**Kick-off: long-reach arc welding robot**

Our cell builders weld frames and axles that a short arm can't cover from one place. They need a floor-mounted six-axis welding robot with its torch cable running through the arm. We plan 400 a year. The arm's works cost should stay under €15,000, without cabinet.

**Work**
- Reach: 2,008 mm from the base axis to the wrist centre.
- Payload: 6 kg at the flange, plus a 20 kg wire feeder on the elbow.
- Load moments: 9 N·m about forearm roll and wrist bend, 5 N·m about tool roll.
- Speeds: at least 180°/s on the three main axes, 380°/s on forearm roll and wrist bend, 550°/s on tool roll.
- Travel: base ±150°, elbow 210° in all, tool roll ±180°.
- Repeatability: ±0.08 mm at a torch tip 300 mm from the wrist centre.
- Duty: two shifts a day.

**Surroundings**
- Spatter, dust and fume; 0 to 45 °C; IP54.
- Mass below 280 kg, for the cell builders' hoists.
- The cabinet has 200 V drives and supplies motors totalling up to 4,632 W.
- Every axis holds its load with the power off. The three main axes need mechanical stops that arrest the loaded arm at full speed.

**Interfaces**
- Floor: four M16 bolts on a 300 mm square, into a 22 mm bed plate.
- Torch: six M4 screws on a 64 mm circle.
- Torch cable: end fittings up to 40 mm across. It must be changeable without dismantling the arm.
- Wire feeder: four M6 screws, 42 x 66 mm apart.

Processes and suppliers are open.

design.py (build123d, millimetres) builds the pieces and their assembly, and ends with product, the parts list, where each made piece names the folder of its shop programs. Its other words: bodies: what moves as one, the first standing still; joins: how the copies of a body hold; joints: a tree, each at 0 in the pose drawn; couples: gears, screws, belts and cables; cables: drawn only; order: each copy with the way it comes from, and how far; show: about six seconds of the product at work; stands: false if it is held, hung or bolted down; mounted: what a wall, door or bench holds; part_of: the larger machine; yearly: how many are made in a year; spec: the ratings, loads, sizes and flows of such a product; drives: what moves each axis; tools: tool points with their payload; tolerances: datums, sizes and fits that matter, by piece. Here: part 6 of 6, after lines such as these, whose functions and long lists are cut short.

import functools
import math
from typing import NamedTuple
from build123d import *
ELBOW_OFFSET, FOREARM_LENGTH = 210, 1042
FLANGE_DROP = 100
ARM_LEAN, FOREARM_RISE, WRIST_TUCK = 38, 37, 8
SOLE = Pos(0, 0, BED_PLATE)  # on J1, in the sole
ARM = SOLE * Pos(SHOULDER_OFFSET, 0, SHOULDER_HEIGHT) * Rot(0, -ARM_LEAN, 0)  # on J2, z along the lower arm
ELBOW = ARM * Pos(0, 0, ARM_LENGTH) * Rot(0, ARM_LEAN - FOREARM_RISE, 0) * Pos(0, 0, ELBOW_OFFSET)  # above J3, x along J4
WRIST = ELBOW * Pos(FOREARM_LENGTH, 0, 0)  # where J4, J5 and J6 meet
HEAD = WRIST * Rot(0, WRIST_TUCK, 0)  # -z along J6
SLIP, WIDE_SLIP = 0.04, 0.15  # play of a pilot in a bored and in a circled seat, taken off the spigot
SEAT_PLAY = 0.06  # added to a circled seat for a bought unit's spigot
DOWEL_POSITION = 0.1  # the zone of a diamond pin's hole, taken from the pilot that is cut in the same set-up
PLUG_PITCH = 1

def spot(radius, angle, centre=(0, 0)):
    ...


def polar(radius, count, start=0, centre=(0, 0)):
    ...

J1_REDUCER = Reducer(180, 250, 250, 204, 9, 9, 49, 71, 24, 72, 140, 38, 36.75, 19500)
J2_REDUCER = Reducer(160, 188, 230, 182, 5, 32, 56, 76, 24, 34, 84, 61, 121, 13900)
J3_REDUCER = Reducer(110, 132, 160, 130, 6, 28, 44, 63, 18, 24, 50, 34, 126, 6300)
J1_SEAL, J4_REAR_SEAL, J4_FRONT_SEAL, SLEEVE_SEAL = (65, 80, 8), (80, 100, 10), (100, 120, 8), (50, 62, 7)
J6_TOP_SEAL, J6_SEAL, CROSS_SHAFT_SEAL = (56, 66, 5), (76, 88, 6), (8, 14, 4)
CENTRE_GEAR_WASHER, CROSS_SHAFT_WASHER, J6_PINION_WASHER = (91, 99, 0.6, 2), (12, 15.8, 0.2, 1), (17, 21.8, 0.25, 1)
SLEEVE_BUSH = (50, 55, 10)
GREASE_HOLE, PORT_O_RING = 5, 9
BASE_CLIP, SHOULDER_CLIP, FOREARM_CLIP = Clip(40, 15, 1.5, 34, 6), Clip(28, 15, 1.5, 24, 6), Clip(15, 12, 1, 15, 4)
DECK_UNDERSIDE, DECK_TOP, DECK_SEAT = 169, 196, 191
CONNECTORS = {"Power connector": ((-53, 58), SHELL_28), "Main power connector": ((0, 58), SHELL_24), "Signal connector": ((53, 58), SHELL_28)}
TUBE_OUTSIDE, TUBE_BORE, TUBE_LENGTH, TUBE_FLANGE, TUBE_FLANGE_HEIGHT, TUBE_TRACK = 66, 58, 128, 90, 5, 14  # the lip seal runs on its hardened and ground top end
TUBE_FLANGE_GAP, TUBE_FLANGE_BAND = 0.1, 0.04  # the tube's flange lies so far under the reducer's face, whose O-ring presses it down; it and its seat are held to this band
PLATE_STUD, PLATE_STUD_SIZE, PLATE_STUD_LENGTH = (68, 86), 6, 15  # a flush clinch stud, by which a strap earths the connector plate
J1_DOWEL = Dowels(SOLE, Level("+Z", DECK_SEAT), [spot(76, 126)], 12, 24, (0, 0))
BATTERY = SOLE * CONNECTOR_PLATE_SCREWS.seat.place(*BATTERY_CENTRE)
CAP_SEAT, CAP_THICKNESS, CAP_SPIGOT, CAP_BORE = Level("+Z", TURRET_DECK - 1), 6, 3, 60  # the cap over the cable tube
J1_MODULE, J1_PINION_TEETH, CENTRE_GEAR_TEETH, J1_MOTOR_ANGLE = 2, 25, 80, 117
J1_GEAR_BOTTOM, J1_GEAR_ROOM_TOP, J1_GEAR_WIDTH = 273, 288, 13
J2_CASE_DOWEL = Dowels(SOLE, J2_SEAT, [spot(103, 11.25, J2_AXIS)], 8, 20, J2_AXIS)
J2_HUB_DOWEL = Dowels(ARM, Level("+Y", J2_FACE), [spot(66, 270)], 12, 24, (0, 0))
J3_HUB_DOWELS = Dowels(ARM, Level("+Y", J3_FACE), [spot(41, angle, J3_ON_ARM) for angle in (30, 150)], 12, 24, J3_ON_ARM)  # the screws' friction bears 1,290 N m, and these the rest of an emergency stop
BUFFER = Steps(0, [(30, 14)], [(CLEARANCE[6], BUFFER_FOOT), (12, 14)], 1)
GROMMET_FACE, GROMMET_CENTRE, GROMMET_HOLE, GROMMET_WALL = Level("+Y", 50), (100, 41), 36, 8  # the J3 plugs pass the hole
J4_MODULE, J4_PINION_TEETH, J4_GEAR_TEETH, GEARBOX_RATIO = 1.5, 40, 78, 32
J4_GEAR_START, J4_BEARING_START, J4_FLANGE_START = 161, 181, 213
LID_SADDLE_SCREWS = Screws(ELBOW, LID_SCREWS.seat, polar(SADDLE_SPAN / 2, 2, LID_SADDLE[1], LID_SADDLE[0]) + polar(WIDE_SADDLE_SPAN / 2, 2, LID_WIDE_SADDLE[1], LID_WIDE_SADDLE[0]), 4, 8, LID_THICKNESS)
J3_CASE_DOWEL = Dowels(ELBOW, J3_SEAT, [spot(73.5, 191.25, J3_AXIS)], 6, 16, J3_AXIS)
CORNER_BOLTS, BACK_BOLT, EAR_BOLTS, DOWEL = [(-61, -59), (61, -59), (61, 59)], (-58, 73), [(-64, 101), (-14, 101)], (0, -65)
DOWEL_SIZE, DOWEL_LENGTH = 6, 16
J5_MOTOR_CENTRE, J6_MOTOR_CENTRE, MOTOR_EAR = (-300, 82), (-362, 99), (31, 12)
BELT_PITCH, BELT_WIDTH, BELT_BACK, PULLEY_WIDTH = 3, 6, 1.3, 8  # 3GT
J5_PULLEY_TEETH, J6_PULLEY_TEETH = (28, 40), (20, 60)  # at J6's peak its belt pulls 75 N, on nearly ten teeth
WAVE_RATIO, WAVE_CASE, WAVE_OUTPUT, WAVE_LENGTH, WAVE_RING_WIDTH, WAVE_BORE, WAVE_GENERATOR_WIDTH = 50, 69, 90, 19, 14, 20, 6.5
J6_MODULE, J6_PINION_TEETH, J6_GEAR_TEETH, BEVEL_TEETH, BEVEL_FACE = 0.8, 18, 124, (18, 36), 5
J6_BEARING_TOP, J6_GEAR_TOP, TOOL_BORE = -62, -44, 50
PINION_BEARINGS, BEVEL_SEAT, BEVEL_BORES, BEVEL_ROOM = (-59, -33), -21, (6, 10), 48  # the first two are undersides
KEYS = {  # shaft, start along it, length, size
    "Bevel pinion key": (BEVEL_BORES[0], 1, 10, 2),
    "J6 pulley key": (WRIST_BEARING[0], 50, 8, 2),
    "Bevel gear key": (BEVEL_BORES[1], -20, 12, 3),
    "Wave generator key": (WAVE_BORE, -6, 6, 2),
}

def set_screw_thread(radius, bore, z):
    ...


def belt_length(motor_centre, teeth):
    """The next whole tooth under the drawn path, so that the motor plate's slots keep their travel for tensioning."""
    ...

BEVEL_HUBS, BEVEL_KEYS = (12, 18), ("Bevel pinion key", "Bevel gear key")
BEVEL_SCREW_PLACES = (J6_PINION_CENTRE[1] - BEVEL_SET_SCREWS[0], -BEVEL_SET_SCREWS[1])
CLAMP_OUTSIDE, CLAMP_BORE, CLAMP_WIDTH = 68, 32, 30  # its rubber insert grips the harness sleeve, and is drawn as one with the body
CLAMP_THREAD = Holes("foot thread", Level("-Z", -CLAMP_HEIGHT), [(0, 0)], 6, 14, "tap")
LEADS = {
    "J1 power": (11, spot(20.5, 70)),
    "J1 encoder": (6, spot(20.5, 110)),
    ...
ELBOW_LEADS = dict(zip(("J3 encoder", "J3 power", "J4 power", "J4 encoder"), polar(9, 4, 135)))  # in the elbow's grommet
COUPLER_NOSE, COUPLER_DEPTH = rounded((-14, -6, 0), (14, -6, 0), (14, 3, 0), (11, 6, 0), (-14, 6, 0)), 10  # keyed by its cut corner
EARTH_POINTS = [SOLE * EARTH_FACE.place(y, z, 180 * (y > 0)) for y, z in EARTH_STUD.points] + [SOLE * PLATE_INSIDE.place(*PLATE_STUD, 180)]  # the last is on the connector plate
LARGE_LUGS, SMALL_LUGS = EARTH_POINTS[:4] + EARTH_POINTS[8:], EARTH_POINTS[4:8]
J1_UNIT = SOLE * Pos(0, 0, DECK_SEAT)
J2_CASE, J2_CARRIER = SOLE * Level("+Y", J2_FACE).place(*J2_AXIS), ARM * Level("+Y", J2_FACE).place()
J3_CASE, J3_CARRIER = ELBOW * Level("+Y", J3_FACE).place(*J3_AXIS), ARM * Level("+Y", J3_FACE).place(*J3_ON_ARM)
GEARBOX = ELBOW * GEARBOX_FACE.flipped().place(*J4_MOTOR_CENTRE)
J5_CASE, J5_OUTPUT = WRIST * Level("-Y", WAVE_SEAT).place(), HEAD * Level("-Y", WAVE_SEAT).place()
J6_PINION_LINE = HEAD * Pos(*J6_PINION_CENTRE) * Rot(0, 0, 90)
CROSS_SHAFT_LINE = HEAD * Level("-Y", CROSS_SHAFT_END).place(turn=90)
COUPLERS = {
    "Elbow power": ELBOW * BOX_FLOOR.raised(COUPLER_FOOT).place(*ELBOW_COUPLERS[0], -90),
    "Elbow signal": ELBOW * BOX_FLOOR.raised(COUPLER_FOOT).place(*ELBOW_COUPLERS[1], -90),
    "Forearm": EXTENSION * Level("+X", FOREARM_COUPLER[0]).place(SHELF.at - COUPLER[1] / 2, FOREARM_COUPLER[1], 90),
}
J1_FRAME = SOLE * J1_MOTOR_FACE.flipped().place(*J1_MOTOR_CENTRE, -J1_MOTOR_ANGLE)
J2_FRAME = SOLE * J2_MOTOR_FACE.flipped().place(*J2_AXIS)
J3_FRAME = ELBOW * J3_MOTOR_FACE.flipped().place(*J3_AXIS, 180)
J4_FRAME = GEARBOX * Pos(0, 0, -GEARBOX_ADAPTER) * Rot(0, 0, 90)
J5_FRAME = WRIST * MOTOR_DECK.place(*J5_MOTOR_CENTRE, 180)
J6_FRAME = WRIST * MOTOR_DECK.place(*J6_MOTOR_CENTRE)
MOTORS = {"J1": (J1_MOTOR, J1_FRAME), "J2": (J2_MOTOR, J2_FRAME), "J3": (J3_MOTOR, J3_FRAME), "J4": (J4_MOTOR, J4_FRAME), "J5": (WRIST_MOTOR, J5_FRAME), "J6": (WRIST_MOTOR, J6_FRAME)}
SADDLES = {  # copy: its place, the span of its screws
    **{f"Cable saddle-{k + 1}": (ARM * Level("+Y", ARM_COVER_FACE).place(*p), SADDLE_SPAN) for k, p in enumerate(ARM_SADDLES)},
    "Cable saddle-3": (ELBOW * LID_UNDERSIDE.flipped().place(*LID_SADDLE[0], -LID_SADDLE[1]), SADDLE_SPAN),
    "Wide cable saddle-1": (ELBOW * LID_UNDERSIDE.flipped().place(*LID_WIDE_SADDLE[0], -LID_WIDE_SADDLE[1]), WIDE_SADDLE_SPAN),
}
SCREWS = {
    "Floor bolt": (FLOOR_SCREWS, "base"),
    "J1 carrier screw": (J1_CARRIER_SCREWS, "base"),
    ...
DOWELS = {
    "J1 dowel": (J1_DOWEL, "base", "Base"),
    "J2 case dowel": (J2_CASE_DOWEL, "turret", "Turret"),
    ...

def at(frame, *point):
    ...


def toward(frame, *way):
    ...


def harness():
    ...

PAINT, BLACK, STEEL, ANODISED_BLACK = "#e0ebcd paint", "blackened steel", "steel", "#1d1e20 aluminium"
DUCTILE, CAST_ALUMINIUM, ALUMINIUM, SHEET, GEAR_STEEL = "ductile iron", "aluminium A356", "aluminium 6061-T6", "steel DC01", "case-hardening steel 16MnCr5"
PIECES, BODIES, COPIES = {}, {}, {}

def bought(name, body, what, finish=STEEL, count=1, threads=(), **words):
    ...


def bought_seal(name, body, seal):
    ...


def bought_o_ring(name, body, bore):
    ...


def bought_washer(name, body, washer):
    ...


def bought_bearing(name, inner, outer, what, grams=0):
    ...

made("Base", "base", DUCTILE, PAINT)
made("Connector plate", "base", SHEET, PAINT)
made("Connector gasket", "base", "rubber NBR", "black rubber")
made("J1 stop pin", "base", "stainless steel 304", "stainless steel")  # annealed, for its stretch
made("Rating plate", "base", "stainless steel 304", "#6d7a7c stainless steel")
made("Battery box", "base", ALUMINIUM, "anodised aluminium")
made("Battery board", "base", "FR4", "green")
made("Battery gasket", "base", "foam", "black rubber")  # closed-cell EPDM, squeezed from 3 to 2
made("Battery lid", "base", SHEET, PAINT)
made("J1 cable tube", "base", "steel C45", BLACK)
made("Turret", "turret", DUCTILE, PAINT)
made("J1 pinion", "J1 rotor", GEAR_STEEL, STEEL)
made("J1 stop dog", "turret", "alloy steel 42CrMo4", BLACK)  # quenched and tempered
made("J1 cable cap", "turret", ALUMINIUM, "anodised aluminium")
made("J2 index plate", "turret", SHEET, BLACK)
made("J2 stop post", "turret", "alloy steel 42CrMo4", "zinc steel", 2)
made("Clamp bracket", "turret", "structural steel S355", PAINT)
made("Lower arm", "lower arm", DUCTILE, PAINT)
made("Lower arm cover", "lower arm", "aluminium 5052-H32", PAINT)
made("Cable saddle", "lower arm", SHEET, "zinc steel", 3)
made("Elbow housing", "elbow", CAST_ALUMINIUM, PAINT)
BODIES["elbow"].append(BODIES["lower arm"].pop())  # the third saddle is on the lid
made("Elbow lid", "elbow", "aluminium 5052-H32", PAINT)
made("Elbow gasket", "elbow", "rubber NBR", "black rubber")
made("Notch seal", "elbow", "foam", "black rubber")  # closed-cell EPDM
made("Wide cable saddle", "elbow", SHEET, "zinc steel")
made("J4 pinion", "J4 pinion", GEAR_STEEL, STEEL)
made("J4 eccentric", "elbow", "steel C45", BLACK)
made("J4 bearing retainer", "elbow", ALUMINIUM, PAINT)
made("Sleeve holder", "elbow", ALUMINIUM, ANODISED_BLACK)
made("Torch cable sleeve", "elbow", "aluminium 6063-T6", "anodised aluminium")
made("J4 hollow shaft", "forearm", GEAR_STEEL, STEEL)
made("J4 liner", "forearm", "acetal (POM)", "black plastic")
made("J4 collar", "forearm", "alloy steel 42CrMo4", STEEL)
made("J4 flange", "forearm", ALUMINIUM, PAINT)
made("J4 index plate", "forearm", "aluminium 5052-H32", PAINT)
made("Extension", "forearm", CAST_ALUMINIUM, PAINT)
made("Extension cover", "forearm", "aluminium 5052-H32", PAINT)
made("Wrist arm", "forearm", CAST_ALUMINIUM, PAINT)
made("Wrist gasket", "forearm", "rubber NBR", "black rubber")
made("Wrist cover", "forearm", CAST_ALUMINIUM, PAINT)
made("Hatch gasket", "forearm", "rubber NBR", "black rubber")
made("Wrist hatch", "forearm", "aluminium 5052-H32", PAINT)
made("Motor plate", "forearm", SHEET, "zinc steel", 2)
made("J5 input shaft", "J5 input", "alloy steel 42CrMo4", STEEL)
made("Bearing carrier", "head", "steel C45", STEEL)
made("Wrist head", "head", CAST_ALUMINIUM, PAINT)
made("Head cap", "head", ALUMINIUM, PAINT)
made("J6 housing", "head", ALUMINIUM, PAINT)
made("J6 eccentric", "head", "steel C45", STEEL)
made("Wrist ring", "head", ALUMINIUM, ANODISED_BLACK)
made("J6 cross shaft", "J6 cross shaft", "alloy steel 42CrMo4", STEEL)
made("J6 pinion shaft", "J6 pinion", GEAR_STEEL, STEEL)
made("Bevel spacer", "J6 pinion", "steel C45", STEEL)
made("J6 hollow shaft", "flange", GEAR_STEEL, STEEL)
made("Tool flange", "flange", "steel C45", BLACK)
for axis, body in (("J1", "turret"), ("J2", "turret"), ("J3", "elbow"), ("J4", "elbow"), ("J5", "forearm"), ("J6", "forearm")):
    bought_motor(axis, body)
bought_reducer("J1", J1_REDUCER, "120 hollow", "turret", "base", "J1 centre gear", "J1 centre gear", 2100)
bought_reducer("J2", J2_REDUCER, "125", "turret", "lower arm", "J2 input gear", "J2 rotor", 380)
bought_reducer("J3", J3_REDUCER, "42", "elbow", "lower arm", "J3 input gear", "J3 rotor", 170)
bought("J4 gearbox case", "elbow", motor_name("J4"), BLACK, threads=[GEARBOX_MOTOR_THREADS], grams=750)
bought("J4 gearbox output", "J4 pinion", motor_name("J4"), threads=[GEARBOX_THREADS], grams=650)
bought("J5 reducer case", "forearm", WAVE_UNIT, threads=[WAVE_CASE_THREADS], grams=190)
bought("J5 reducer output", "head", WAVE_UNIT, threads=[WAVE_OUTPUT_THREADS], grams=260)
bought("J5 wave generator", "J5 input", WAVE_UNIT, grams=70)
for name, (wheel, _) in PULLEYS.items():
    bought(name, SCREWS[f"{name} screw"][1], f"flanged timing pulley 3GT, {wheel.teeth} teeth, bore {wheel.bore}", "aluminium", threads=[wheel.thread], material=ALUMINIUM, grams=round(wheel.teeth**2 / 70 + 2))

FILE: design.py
for axis, centre, teeth in (("J5", J5_MOTOR_CENTRE, J5_PULLEY_TEETH), ("J6", J6_MOTOR_CENTRE, J6_PULLEY_TEETH)):
    bought(f"{axis} belt", "forearm", f"timing belt {belt_length(centre, teeth)}-3GT-{BELT_WIDTH}", "black rubber", material="rubber CR", grams=12)
for which, (name, body) in enumerate((("Bevel pinion", "J6 cross shaft"), ("Bevel gear", "J6 pinion"))):
    bought(name, body, f"hardened and ground bevel gear, module 1, {BEVEL_TEETH[which]} teeth", threads=[set_screw_thread(BEVEL_HUBS[which] / 2, BEVEL_BORES[which], -BEVEL_SCREW_PLACES[which])], material=GEAR_STEEL, grams=12 + 23 * which)
bought_bearing("J1 lower bearing", "J1 centre gear", "base", "ball bearing 6816, 80 x 100 x 10", 150)
bought_bearing("J1 upper bearing", "J1 centre gear", "turret", "ball bearing 6816, 80 x 100 x 10", 150)
bought_bearing("J4 bearing", "forearm", "elbow", "crossed roller bearing 90 x 130 x 16", 750)
bought_bearing("J6 bearing", "flange", "head", "crossed roller bearing 70 x 86 x 8", 100)
bought_bearing("J5 belt bearing", "J5 input", "forearm", "sealed ball bearing 6804-2RS, 20 x 32 x 7", 18)
bought_bearing("J5 end bearing", "J5 input", "head", "ball bearing 6704, 20 x 27 x 4", 6)
bought_bearing("Cross shaft front bearing", "J6 cross shaft", "head", "BEARING 698")
bought_bearing("Cross shaft rear bearing", "J6 cross shaft", "J5 input", "sealed ball bearing 688-2RS, 8 x 16 x 5", 4)
bought_bearing("J6 pinion lower bearing", "J6 pinion", "head", "BEARING 688")
bought_bearing("J6 pinion upper bearing", "J6 pinion", "head", "BEARING 6900")
bought_washer("J1 wave washer", "turret", CENTRE_GEAR_WASHER)
bought_washer("Cross shaft wave washer", "J5 input", CROSS_SHAFT_WASHER)
bought_washer("J6 pinion wave washer", "head", J6_PINION_WASHER)
bought("Bevel shim", "J6 cross shaft", "shim ring DIN 988, 6 x 10, 0.3 to 0.7 thick", material="spring steel", grams=0.2)
bought_seal("Cross shaft seal", "J5 input", CROSS_SHAFT_SEAL)
for name, body, seal in (("J1 lip seal", "turret", J1_SEAL), ("J4 rear seal", "elbow", J4_REAR_SEAL), ("J4 front seal", "elbow", J4_FRONT_SEAL), ("Sleeve seal", "forearm", SLEEVE_SEAL), ("J6 top seal", "head", J6_TOP_SEAL), ("J6 seal", "head", J6_SEAL)):
    bought_seal(name, body, seal)
bought("Floor washer", "base", "ISO7089 M16", "zinc steel", 4)
bought("Earth washer", "base", "large washer 8.4 x 24 x 2", "zinc steel", material="mild steel S235", grams=6)
bought("Earth stud washer", "base", "serrated lock washer DIN 6798 A 6.4", "zinc steel", len(EARTH_POINTS), material="spring steel", grams=0.4)
bought("Earth lug", "base", "angled ring terminal for M6, 4 to 6 mm2", "tinned copper", len(LARGE_LUGS), material="copper", grams=2)
bought("Small earth lug", "base", "angled ring terminal for M6, 0.5 to 1.5 mm2", "tinned copper", len(SMALL_LUGS), material="copper", grams=1.2)
bought("Plate earth stud", "base", f"STUD M{PLATE_STUD_SIZE}x{PLATE_STUD_LENGTH}", "zinc steel")
bought("Plate earth nut", "base", f"ISO7040 M{PLATE_STUD_SIZE}", "zinc steel")
bought("Battery gland", "base", "GLAND M12", "black plastic")
bought("Saddle nut", "lower arm", "CLINCH M4", "zinc steel", 2 * len(SADDLES))
BODIES["elbow"] += [BODIES["lower arm"].pop() for _ in LID_SADDLE_SCREWS.points]
bought_o_ring("J1 port O-ring", "base", PORT_O_RING)
bought_o_ring("J2 port O-ring", "lower arm", PORT_O_RING)
bought("Sleeve bush", "forearm", "polymer plain bush %g x %g x %g" % SLEEVE_BUSH, "black plastic", material="acetal (POM)", grams=6)  # the seal keeps it on its shoulder
for name, (_, _, length, size) in KEYS.items():
    body = {"Bevel gear key": "J6 pinion", "Wave generator key": "J5 input"}.get(name, "J6 cross shaft")
    bought(name, body, f"parallel key DIN 6885 A {size} x {size} x {length}", material="steel C45", grams=round(size * size * length / 130, 1))
for name, (kind, body, _) in DOWELS.items():
    if kind.pilot:
        bought(name, body, f"diamond pin {kind.d} x {kind.length}, hardened and ground, shank s6, head e7", count=len(kind.points), material="bearing steel 100Cr6", grams=round(kind.d**2 * kind.length / 190, 1))
    else:
        bought(name, body, f"ISO2338 {kind.d}x{kind.length}", count=len(kind.points))
bought("Main power connector", "base", "keyed circular receptacle MS3102 24-10, 7 poles of size 8, 500 V 46 A", "aluminium", grams=130)
bought("Power connector", "base", "keyed circular receptacle MS3102 28-11, 4 poles of size 12 and 18 of size 16, 500 V 23 A and 13 A", "aluminium", grams=160)
bought("Signal connector", "base", "keyed circular receptacle MS3102 28-21 W, 37 poles, 500 V 13 A", "aluminium", grams=140)
for name, body in (("Base feeder connector", "base"), ("Elbow feeder connector", "elbow")):
    bought(name, body, "keyed circular receptacle MS3452 18-1, 10 removable crimp poles, 200 V 13 A", "aluminium", grams=50)
for name, body, poles in (("Elbow power", "elbow", "4 poles 250 V 25 A and 20 poles 250 V 7 A"), ("Elbow signal", "elbow", "28 poles 50 V 2 A"), ("Forearm", "forearm", "26 poles 250 V 5 A")):
    for half in ("socket", "plug"):
        bought(f"{name} {half}", body, f"keyed and latched rectangular {half}, {poles}", "black plastic", material="PA6", grams=18)
bought("J1 end washer", "J1 rotor", "shaft end washer 30 x 3 for M6", BLACK, material="steel C45", grams=16)
bought("Conduit clamp", "turret", f"conduit support with rubber insert, {CLAMP_BORE} mm", "black plastic", threads=[CLAMP_THREAD], material="PA6", grams=80)
for name, body, clip in (("Base clip", "base", BASE_CLIP), ("Harness clip", "turret", SHOULDER_CLIP), ("Forearm clip", "forearm", FOREARM_CLIP)):
    bought(name, body, f"rubber-lined P-clip, {clip.bore} mm, for M{clip.screw}", "zinc steel", material="galvanised steel DX51D", grams=round(clip.bore * clip.width * clip.thickness / 29))
bought("J1 grommet", "turret", f"slit rubber grommet for a {CAP_BORE} mm hole and {len(LEADS)} leads", "black rubber", material="rubber EPDM", grams=36)
bought("Grommet", "elbow", f"slit rubber grommet for a {GROMMET_HOLE} mm hole and {len(ELBOW_LEADS)} leads", "black rubber", material="rubber EPDM", grams=13)
for name, body in (("J3 buffer", "elbow"), ("J3 upper buffer", "lower arm")):
    bought(name, body, "urethane buffer %g x %g with steel washer" % BUFFER.outside[0], PAINT, material="TPU", grams=12)
bought("Dowel", "forearm", f"ISO2338 {DOWEL_SIZE}x{DOWEL_LENGTH}", count=2)
for name, (kind, body) in SCREWS.items():
    if kind.standard == "DIN906":
        bought(name, body, f"hexagon socket taper plug M{kind.d} x {PLUG_PITCH}, {kind.length} long", PAINT if name in ("Deck plug", "Turret grease plug", "Elbow grease plug") else BLACK, len(kind.points), material="steel C45", grams=round(kind.d**2 * kind.length / 190, 1))
        PIECES[name]["threads"] = [{"male": True, "d": kind.d, "pitch": PLUG_PITCH, "from": [0, 0, 0], "to": [0, 0, -kind.length]}]
    else:
        bought(name, body, f"{kind.standard} M{kind.d}x{kind.length}", "zinc steel" if name in ("Floor bolt", "Earth screw", "Earth stud") else BLACK, len(kind.points))
PIECES["Floor bolt"]["hosted"] = True  # they go into the cell's bed plate


def each(*names):
    return [copy for name in names for copy in COPIES.get(name, [name])]


def joined(how, *pairs):
    return [[a, b, how] for first, second in pairs for a in each(first) for b in each(second)]


def hinge(name, on, moves, frame, axis, travel=None, point=(0, 0, 0)):
    return {"name": name, "type": "hinge", "on": on, "moves": moves, "at": list(at(frame, *point)), "axis": list(toward(frame, *axis)), **({"range": travel} if travel else {})}


def couple(follows, drive, *between, **words):
    return {"follows": follows, "drive": drive, "between": [f"{name}-1" for name in between], **words}


def located(pilot, height, *sets, faces=()):
    """A piece's tolerances. Its datums are the face of the first set of pins and the wall of their pilot's seat, at height over that face; the pins' holes are held in position."""
    first = sets[0]
    datums = [first.face.point(*spot(0.75 * first.d, 0, first.points[0])), first.face.point(*spot((pilot + SEAT_PLAY) / 2, 0, first.pilot), height)]
    holes = [{"at": list(kind.face.point(*p, -kind.length / 4)), "d": kind.d, "size": "H7", "position": DOWEL_POSITION} for kind in sets for p in kind.points]
    return {"general": "ISO 2768-mK", "datums": [list(point) for point in datums], "features": [*holes, *faces]}


def tube_flange_face(z):
    """A face of the J1 cable tube's flange, or of its seat, held in height."""
    return {"at": [(TUBE_FLANGE + TUBE_OUTSIDE) / 4, 0, z], "place": TUBE_FLANGE_BAND}


def drive(axis, rated, peak, speed, **words):
    return {"joint": axis, "by": [f"{axis} motor stator-1", f"{axis} motor rotor-1"], "rated": rated, "peak": peak, "speed": speed, "brake": True, **words}


X, Y, Z = (1, 0, 0), (0, 1, 0), (0, 0, 1)
BACK, NEAR, DOWN = (-1, 0, 0), (0, -1, 0), (0, 0, -1)


def put(names, frame=None, way=Z, travel=0, **words):
    return {"put": each(*names) if isinstance(names, list) else each(names), **({"from": list(toward(frame, *way)), "travel": travel} if frame else {}), **words}


def screw_in(*names):
    return [put(name, kind.frame, tuple(kind.seat.normal), kind.length + 5) for name in names for kind in [SCREWS[name][0]]]


def pin(*names):
    return [put(name, kind.frame, tuple(kind.face.normal), kind.length / 2 + 4) for name in names for kind in [DOWELS[name][0]]]


def plug_in(*names):
    return [put(f"{name} plug", COUPLERS[name], Z, COUPLER_DEPTH + 1) for name in names]


def group(name, steps, frame, way, travel):
    return [{"group": name, "steps": steps}, put(f"@{name}", frame, way, travel)]


def rings(name):
    return [f"{name} inner ring", f"{name} outer ring"]


def motor_parts(axis):
    return [f"{axis} motor {part}" for part in ("stator", "rotor", "brake", "encoder")]


def reducer_parts(axis):
    return [f"{axis} {part}" for part in ("reducer case", "main bearing", "reducer carrier", "cycloid disc", "crankshaft")]


def plugs(axis):
    return put(f"{axis} plug", MOTORS[axis][1], NEAR, 12)


def sealed_reducer(axis, frame, *port_rings):
    return [put(reducer_parts(axis)), put(f"{axis} case O-ring", frame, Z, 40), put([f"{axis} carrier O-ring", *port_rings], frame, DOWN, 10)]


def saddle_nuts(saddle):
    first = 2 * list(SADDLES).index(saddle)
    return each("Saddle nut")[first : first + 2]


def saddles(*copies):
    return [step for copy in copies for step in group(f"{copy} with nuts", [put(copy), put(saddle_nuts(copy), SADDLES[copy][0], Z, 4)], SADDLES[copy][0], Z, 10)]


def geared_motor(axis, *gear):
    frame = MOTORS[axis][1]
    return [put(motor_parts(axis)), put(f"{axis} motor O-ring", frame, Z, 70), *[put(name, frame, Z, 70) for name in gear[:-1]], *screw_in(gear[-1]), plugs(axis)]


def belted_motor(axis, plate, held_by):
    frame = MOTORS[axis][1]
    return group(f"{axis} motor", [put(motor_parts(axis)), put(plate, frame, Z, 30), put(held_by, frame, DOWN, 110), put(f"{axis} motor pulley", frame, Z, 25), *screw_in(f"{axis} motor pulley screw"), plugs(axis)], WRIST, NEAR, 130)


TURRET_STEPS = [
    put("Turret"),
    put("J1 wave washer", SOLE, DOWN, 70),
    *group("centre gear", [put("J1 centre gear"), put(rings("J1 upper bearing"), SOLE, Z, 15), put(rings("J1 lower bearing"), SOLE, DOWN, 15)], SOLE, DOWN, 70),
    *group("J1 reducer", sealed_reducer("J1", J1_UNIT, "J1 port O-ring"), SOLE, DOWN, 50),
    *screw_in("J1 case screw"),
    put("J1 stop dog", SOLE, DOWN, 55),
    *screw_in("Dog screw"),
]
CONNECTOR_STEPS = [
    put("Connector plate"),
    put("Plate earth stud", SOLE, BACK, 20),
    *[put(name, SOLE, X, 16) for name in (each("Earth lug")[-1], each("Earth stud washer")[-1], "Plate earth nut")],
    put(list(CONNECTORS), SOLE, BACK, 30),
    *screw_in("Connector screw"),
    *group("battery box", [put("Battery box"), put("Battery gland", BATTERY, DOWN, 12), put("Battery board", BATTERY, Z, 25), *screw_in("Board screw")], BATTERY, Z, 50),
    *screw_in("Battery box screw"),
]
J4_DRIVE_STEPS = [put(motor_parts("J4") + ["J4 gearbox case", "J4 gearbox output"]), *screw_in("J4 motor screw"), put("J4 pinion", ELBOW, X, 10), *screw_in("J4 pinion screw")]
ELBOW_STEPS = [
    put("Elbow housing"),
    *pin("J3 case dowel"),
    *group("J3 reducer", sealed_reducer("J3", J3_CASE), ELBOW, NEAR, 45),
    *screw_in("J3 case screw", "Elbow grease plug", "J4 filler plug", "J4 drain plug", "Box plug"),
    put("J4 rear seal", ELBOW, X, 70),
    *group("J4 shaft", [put("J4 hollow shaft"), put("J4 liner", ELBOW, X, 90), *pin("J4 dowel"), put(rings("J4 bearing"), ELBOW, X, 40), put("J4 collar", ELBOW, X, 25)], ELBOW, X, 70),
    *group("J4 retainer", [put("J4 bearing retainer"), put("J4 front seal", ELBOW, X, 12)], ELBOW, X, 25),
    *screw_in("J4 retainer screw"),
    put("J4 eccentric", ELBOW, BACK, 60),
    *group("J4 drive", J4_DRIVE_STEPS, ELBOW, BACK, 130),
    *screw_in("Gearbox screw"),
    plugs("J4"),
    put("J4 flange", ELBOW, X, 10),
    *screw_in("J4 flange screw"),
    put("J4 index plate", ELBOW, NEAR, 10),
    *screw_in("Index plate screw"),
    put("Dowel-1", ELBOW, X, 12),
    put("Grommet", ELBOW, Y, 15),
    put("J3 buffer", ELBOW, DOWN, 15),
    *screw_in("Buffer screw"),
    put("Elbow feeder connector", ELBOW, BACK, 30),
    put(["Elbow power socket", "Elbow signal socket"], ELBOW, NEAR, 125),
    *screw_in("Elbow feeder screw", "Elbow socket screw"),
]
J5_INPUT_STEPS = [put("J5 input shaft"), put(rings("J5 belt bearing"), WRIST, Y, 22), put("Cross shaft seal", WRIST, NEAR, 14), put("Wave generator key", WRIST, DOWN, 4)]
CROSS_SHAFT_STEPS = [
    put("J6 cross shaft"),
    put(rings("Cross shaft front bearing"), HEAD, Y, 25),
    put("Bevel shim", HEAD, Y, 15),
    put("Bevel pinion key", CROSS_SHAFT_LINE, BACK, 4),
    put("Bevel pinion", HEAD, Y, 20),
    *screw_in("Bevel pinion screw"),
]
J6_PINION_STEPS = [
    put("J6 pinion shaft"),
    put(rings("J6 pinion upper bearing"), HEAD, Z, 30),
    put("Bevel spacer", HEAD, Z, 25),
    put("Bevel gear key", J6_PINION_LINE, BACK, 4),
]
WRIST_STEPS = [
    put("Wrist arm"),
    *screw_in("Beam plug"),
    put("Sleeve bush", WRIST, BACK, 22),
    put("Sleeve seal", WRIST, BACK, 12),
    *group("J5 input", J5_INPUT_STEPS, WRIST, Y, 45),
    put(["J5 reducer case", "J5 reducer output", "J5 wave generator"], WRIST, Y, 45),
    *screw_in("J5 case screw"),
    put(rings("J5 end bearing"), WRIST, Y, 20),
    put("Bearing carrier", HEAD, Y, 20),
    *group("cross shaft", CROSS_SHAFT_STEPS, HEAD, Y, 60),
    put("Wrist head", HEAD, Y, 25),
    *screw_in("Head screw", "Wrist filler plug", "Wrist drain plug"),
    put("Cross shaft wave washer", WRIST, NEAR, 20),
    put(rings("Cross shaft rear bearing"), WRIST, NEAR, 20),
    put("J5 pulley", WRIST, NEAR, 22),
    *screw_in("J5 pulley screw"),
    put("J6 pulley key", CROSS_SHAFT_LINE, BACK, 4),
    put("J6 pulley", WRIST, NEAR, 12),
    *screw_in("J6 pulley screw"),
    put("Bevel gear", HEAD, Y, 35),
    put("J6 top seal", HEAD, DOWN, 20),
    put("J6 pinion wave washer", HEAD, DOWN, 30),
    *group("J6 pinion", J6_PINION_STEPS, HEAD, DOWN, 50),
    *screw_in("Bevel gear screw"),
    put("Head cap", HEAD, Y, 10),
    *screw_in("Head cap screw"),
    *pin("Head dowel", "Head diamond pin"),
    *group("J6 shaft", [put("J6 hollow shaft"), *pin("Tool flange dowel")], HEAD, DOWN, 25),
    put(rings("J6 pinion lower bearing"), HEAD, DOWN, 10),
    put("J6 housing", HEAD, DOWN, 30),
    *screw_in("J6 housing screw"),
    put("J6 eccentric", HEAD, DOWN, 25),
    put(rings("J6 bearing"), HEAD, DOWN, 20),
    *group("wrist ring", [put("Wrist ring"), put("J6 seal", HEAD, DOWN, 10)], HEAD, DOWN, 15),
    *screw_in("Wrist ring screw"),
    put("Tool flange", HEAD, DOWN, 25),
    *screw_in("Tool flange screw"),
    *belted_motor("J5", "Motor plate-1", each("Wrist motor screw")[:2]),
    *belted_motor("J6", "Motor plate-2", each("Wrist motor screw")[2:]),
    put("J5 belt", in_place="wound"),  # the belts are endless: they are laid over the flanges with the loose motors tilted, and the plates slide to tension them
    put("J6 belt", in_place="wound"),
    *screw_in("Motor plate screw"),
]
ORDER = [
    put("Base"),
    *pin("J1 dowel"),
    *screw_in("Deck plug", "J1 drain plug"),
    put("J1 cable tube", SOLE, Z, 15),
    *group("turret", TURRET_STEPS, SOLE, Z, 145),
    *screw_in("J1 carrier screw", "J1 grease plug"),
    put("J1 lip seal", SOLE, Z, 20),
    put("J1 cable cap", SOLE, Z, 30),
    *screw_in("Cable cap screw"),
    put("J1 grommet", SOLE, Z, 20),
    put("J1 stop pin", SOLE, Z, 260),
    *screw_in("Stop pin screw"),
    put("Base clip", SOLE, DOWN, 10),
    put(each("Earth lug")[:-1] + each("Small earth lug"), SOLE, BACK, 10),
    put(each("Earth stud washer")[:-1], SOLE, BACK, 16),
    *screw_in("Base clip screw", "Earth stud"),
    *group("J1 motor", geared_motor("J1", "J1 pinion", "J1 end washer", "J1 pinion screw"), SOLE, Z, 75),
    *screw_in("J1 motor screw"),
    put("Harness clip", SOLE, Z, 10),
    *screw_in("Clip screw"),
    *pin("J2 case dowel"),
    *group("J2 reducer", sealed_reducer("J2", J2_CASE, "J2 port O-ring"), SOLE, NEAR, 60),
    *screw_in("J2 case screw", "Turret grease plug"),
    put("J2 index plate", SOLE, Z, 10),
    *screw_in("J2 index screw"),
    *group("J2 motor", geared_motor("J2", "J2 input gear", "J2 gear screw"), SOLE, Y, 115),
    *screw_in("J2 motor screw"),
    put("J2 stop post", SOLE, NEAR, 10),
    *screw_in("Post screw"),
    *group("clamp", [put("Clamp bracket"), put("Conduit clamp", SOLE, Z, 10), *screw_in("Clamp screw")], SOLE, NEAR, 20),
    *screw_in("Bracket screw"),
    *group("lower arm", [put("Lower arm"), *pin("J2 hub dowel", "J3 hub dowel"), put("J3 upper buffer", ARM, BACK, 15), *screw_in("Upper buffer screw")], ARM, NEAR, 60),
    *screw_in("J2 hub screw", "J2 hub grease plug", "J3 hub grease plug"),
    *group("elbow", ELBOW_STEPS, ARM, Y, 60),
    *screw_in("J3 hub screw"),
    *group("J3 motor", geared_motor("J3", "J3 input gear", "J3 gear screw"), ELBOW, Y, 65),
    *screw_in("J3 motor screw"),
    put("Extension", ELBOW, X, 15),
    *[put(bolt, path=[list(toward(ELBOW, 35, 0, 0)), list(toward(ELBOW, 0, *place))]) for bolt, place in zip(each("Rear bolt"), CORNER_BOLTS)],
    *screw_in("Ear bolt"),
    put("Dowel-2", ELBOW, X, 12),
    *group("wrist", WRIST_STEPS, ELBOW, X, 15),
    *screw_in("Front bolt", "Back bolt"),
    put(["Forearm clip", "Forearm socket"], ELBOW, NEAR, 30),  # the socket comes through J4 on its leads, before the sleeve fills the bore
    *screw_in("Forearm clip screw", "Forearm socket screw"),
    *group("sleeve", [put("Sleeve holder"), put("Torch cable sleeve", ELBOW, X, 25)], ELBOW, BACK, 600),
    *screw_in("Sleeve holder screw"),
    put("Wrist gasket", WRIST, NEAR, 30),
    put("Wrist cover", WRIST, NEAR, 30),
    put("Hatch gasket", WRIST, Y, 10),
    put("Wrist hatch", WRIST, Y, 10),
    *screw_in("Wrist cover screw", "Hatch screw"),
    *plug_in(*COUPLERS),
    put("Extension cover", ELBOW, NEAR, 30),
    *screw_in("Extension cover screw", "Extension slope screw"),
    put("Notch seal", ELBOW, NEAR, 55),
    put("Elbow gasket", ELBOW, NEAR, 10),
    *group("lid", [put("Elbow lid"), *saddles("Cable saddle-3", "Wide cable saddle-1"), *screw_in("Lid saddle screw")], ELBOW, NEAR, 50),
    *screw_in("Lid screw"),
    *group("arm cover", [put("Lower arm cover"), *saddles("Cable saddle-1", "Cable saddle-2"), *screw_in("Arm saddle screw")], ARM, NEAR, 50),
    *screw_in("Arm cover screw"),
    put("Base feeder connector", SOLE, Y, 30),
    *screw_in("Base feeder screw"),
    put("Connector gasket", SOLE, BACK, 10),
    *group("connectors", CONNECTOR_STEPS, SOLE, BACK, 50),
    *screw_in("Connector plate screw"),
    put("Battery gasket", BATTERY, Z, 10),
    put("Battery lid", BATTERY, Z, 10),
    *screw_in("Battery lid screw"),
    put("Rating plate", SOLE, NEAR, 10),
    put("Earth washer", SOLE, NEAR, 10),
    *screw_in("Earth screw"),
    *[put(copy, path=[[0, 0, 55], [x, y, 0]]) for name in ("Floor washer", "Floor bolt") for copy, (x, y) in zip(each(name), polar(500, 4, 45))],
]
ELBOW_BEND = FOREARM_RISE - ARM_LEAN
PRESSED_BEARINGS = {  # only their inner rings are tight; the outer rings slide in their seats
    "J1 centre gear": ("J1 upper", "J1 lower"),
    "J5 input shaft": ("J5 belt", "J5 end"),
    "J6 cross shaft": ("Cross shaft front", "Cross shaft rear"),
    "J6 pinion shaft": ("J6 pinion upper", "J6 pinion lower"),
}

product = {
    "name": "Six-axis long-reach arc welding robot, 6 kg, 2,008 mm",
    "yearly": 400,
    "pieces": PIECES,
    "bodies": BODIES,
    "joins": [
        *joined("glue", ("Rating plate", "Base"), ("Torch cable sleeve", "Sleeve holder"), ("Notch seal", "Elbow housing")),
        *joined("snap", *[(f"{axis} plug-{k + 1}", f"{axis} motor {part}") for axis in MOTORS for k, part in enumerate(("stator", "encoder"))]),
        *joined("snap", *[(f"{name} plug", f"{name} socket") for name in COUPLERS]),
        *joined("press", ("Plate earth stud", "Connector plate"), ("J4 liner", "J4 hollow shaft"), *[(name, piece) for name, (_, _, piece) in DOWELS.items()]),
        *joined("press", ("Dowel-1", "J4 flange"), ("Dowel-2", "Extension"), ("Sleeve bush", "Wrist arm")),
        *joined("press", *[(nut, saddle) for saddle in SADDLES for nut in saddle_nuts(saddle)]),
        *joined("press", ("J1 lip seal", "Turret"), ("J4 rear seal", "Elbow housing"), ("J4 front seal", "J4 bearing retainer"), ("Sleeve seal", "Wrist arm"), ("J6 top seal", "Wrist head"), ("J6 seal", "Wrist ring"), ("Cross shaft seal", "J5 input shaft")),
        *joined("press", ("J1 grommet", "J1 cable cap"), ("Grommet", "Elbow housing")),
        *joined("press", *[(f"{name} bearing inner ring", shaft) for shaft, names in PRESSED_BEARINGS.items() for name in names]),
    ],
    "joints": [
        hinge("J1", "base", "turret", SOLE, Z, [-170, 170]),
        hinge("J2", "turret", "lower arm", ARM, NEAR, [-155 - ARM_LEAN, 100 - ARM_LEAN]),
        hinge("J3", "lower arm", "elbow", ELBOW, NEAR, [-88 - ELBOW_BEND, 155 - ELBOW_BEND], (0, 0, -ELBOW_OFFSET)),
        hinge("J4", "elbow", "forearm", ELBOW, X, [-155, 155], (J4_BEARING_START, 0, 0)),
        hinge("J5", "forearm", "head", WRIST, NEAR, [-45 + WRIST_TUCK, 225 + WRIST_TUCK]),
        hinge("J6", "head", "flange", HEAD, DOWN, [-205, 205], (0, 0, J6_BEARING_TOP)),
        hinge("J1 centre gear", "turret", "J1 centre gear", SOLE, Z, point=(0, 0, J1_GEAR_ROOM_TOP)),
        hinge("J1 rotor", "turret", "J1 rotor", J1_FRAME, DOWN),
        hinge("J2 rotor", "turret", "J2 rotor", J2_FRAME, Z),
        hinge("J3 rotor", "elbow", "J3 rotor", J3_FRAME, Z),
        hinge("J4 pinion", "elbow", "J4 pinion", GEARBOX, Z),
        hinge("J4 rotor", "elbow", "J4 rotor", J4_FRAME, Z),
        hinge("J5 input", "forearm", "J5 input", J5_CASE, Z),
        hinge("J5 rotor", "forearm", "J5 rotor", J5_FRAME, Z),
        hinge("J6 pinion", "head", "J6 pinion", J6_PINION_LINE, DOWN),
        hinge("J6 cross shaft", "head", "J6 cross shaft", J5_OUTPUT, Z),
        hinge("J6 rotor", "forearm", "J6 rotor", J6_FRAME, Z),
    ],
    "couples": [
        couple("J1 centre gear", "J1", "J1 centre gear", "J1 crankshaft", ratio=-J1_REDUCER.ratio, unit=True),
        couple("J1 rotor", "J1 centre gear", "J1 pinion", "J1 centre gear", ratio=-CENTRE_GEAR_TEETH / J1_PINION_TEETH),
        couple("J2 rotor", "J2", "J2 input gear", "J2 crankshaft", ratio=J2_REDUCER.ratio, unit=True),
        couple("J3 rotor", "J3", "J3 input gear", "J3 crankshaft", ratio=-J3_REDUCER.ratio, unit=True),
        couple("J4 pinion", "J4", "J4 pinion", "J4 hollow shaft", ratio=-J4_GEAR_TEETH / J4_PINION_TEETH),
        couple("J4 rotor", "J4 pinion", "J4 motor rotor", "J4 gearbox output", ratio=GEARBOX_RATIO, unit=True),
        couple("J5 input", "J5", "J5 wave generator", "J5 reducer output", ratio=-WAVE_RATIO, unit=True),
        couple("J5 rotor", "J5 input", "J5 motor pulley", "J5 pulley", belt="J5 belt-1"),
        couple("J6 pinion", "J6", "J6 pinion shaft", "J6 hollow shaft", ratio=-J6_GEAR_TEETH / J6_PINION_TEETH),
        couple("J6 cross shaft", "J6 pinion", "Bevel pinion", "Bevel gear", ratio=-BEVEL_TEETH[1] / BEVEL_TEETH[0]),
        couple("J6 rotor", "J6 cross shaft", "J6 motor pulley", "J6 pulley", belt="J6 belt-1"),
    ],
    "drives": [drive("J1", 780, 1950, 225), drive("J2", 980, 2900, 205), drive("J3", 410, 1030, 220), drive("J4", 34, 70, 430), drive("J5", 16, 34, 430), drive("J6", 11, 25, 630, **{"with": "J5"})],
    "tools": [{"on": "Tool flange-1", "at": list(at(HEAD, 0, 0, -FLANGE_DROP)), "payload_kg": 6}],

    # The drives, the brake supply and the two-channel stop circuit stand in the cabinet; a stop cuts the motor rail and the brake rail together.
    # Motor rail: six servo drives, 3 x 200 V. Each motor's power lead has U, V, W, earth and two brake cores. Peak currents:
    #   J1 38 A and J2 42 A on 4 mm2 (11 mm leads), through six 46 A poles of the main power connector; its seventh pole is the earth.
    #   J3 19 A on 1.5 mm2 (8 mm), through three 23 A poles of the power connector; J4 5.8 A, J5 and J6 3.1 A on 0.5 mm2 (6 mm), through nine of its 13 A poles.
    #   Each of the base's eight earth studs takes one core: the 6 mm2 lead from the earth pole, the six motors' earths, and the 4 mm2 braid to the connector plate.
    #   The plate is left bare round its stud and under the receptacles' flanges, so that the braid earths their shells and the battery lid too.
    # Each drive guards its motor against overload by its current and a thermal model.
    # Brake rail: 24 V, 3.4 A in all, one output for each brake, in its motor's power lead; six poles of the power connector, and three for the returns.
    # Encoder rail: 5 V, 0.9 A, through the signal connector; each encoder's shielded lead has supply, a serial pair and the battery pair.
    # Battery rail: 3.6 V, under 1 mA, from the battery board to the signal connector's battery poles. The earth screw bonds the base.
    # Feeder line: ten cores from the base's feeder connector to the elbow's, for the wire feeder's 42 V 5 A motor, its encoder, the gas valve and the shock sensor.
    #   Welding current, gas and wire come to the feeder by the welding set's own hose.
    # The harness parts at the two elbow couplers and at the forearm's, so that each length is made with its plugs on and can be changed alone.
    # The leads are clamped on both sides of each joint: in the base's clip, the two grommets, the conduit clamp, the other clips and the gland, and tied to the saddles; the ties are not drawn
    "cables": harness(),
    "tolerances": {
        "Base": located(J1_REDUCER.carrier, 2, J1_DOWEL, faces=[tube_flange_face(DECK_SEAT - TUBE_FLANGE_HEIGHT)]),
        "J1 cable tube": {
            "general": "ISO 2768-mK",
            "datums": [tube_flange_face(0)["at"], [(TUBE_FLANGE - SLIP) / 2, 0, TUBE_FLANGE_HEIGHT / 2]],
            "features": [tube_flange_face(TUBE_FLANGE_HEIGHT - TUBE_FLANGE_GAP)],
        },
        "Turret": located(J2_REDUCER.spigot, -10, J2_CASE_DOWEL),
        "Lower arm": located(J2_REDUCER.carrier, 2, J2_HUB_DOWEL, J3_HUB_DOWELS),
        "Elbow housing": located(J3_REDUCER.spigot, -10, J3_CASE_DOWEL),
    },
    "order": ORDER,
    "show": [
        {"move": {"J1": -35, "J2": -50, "J3": -28, "J4": 25, "J5": 25, "J6": -110}, "seconds": 1.6},
        {"move": {"J1": -25, "J2": -66, "J3": -22, "J4": 20, "J5": 52, "J6": -110}, "seconds": 0.7},
        {"move": {"J1": 25, "J2": -66, "J3": -22, "J4": -20, "J5": 52, "J6": 110}, "seconds": 2.4, "steady": True},
        {"move": {"J1": 0, "J2": 0, "J3": 0, "J4": 0, "J5": 0, "J6": 0}, "seconds": 1.5},
    ],
    "stands": False,
    "mounted": each("Base", "Floor bolt"),
    "part_of": "arc welding cell",
    "spec": {"grams": 237000, "volts": 200, "watts": 4632, "ip": 54},
}
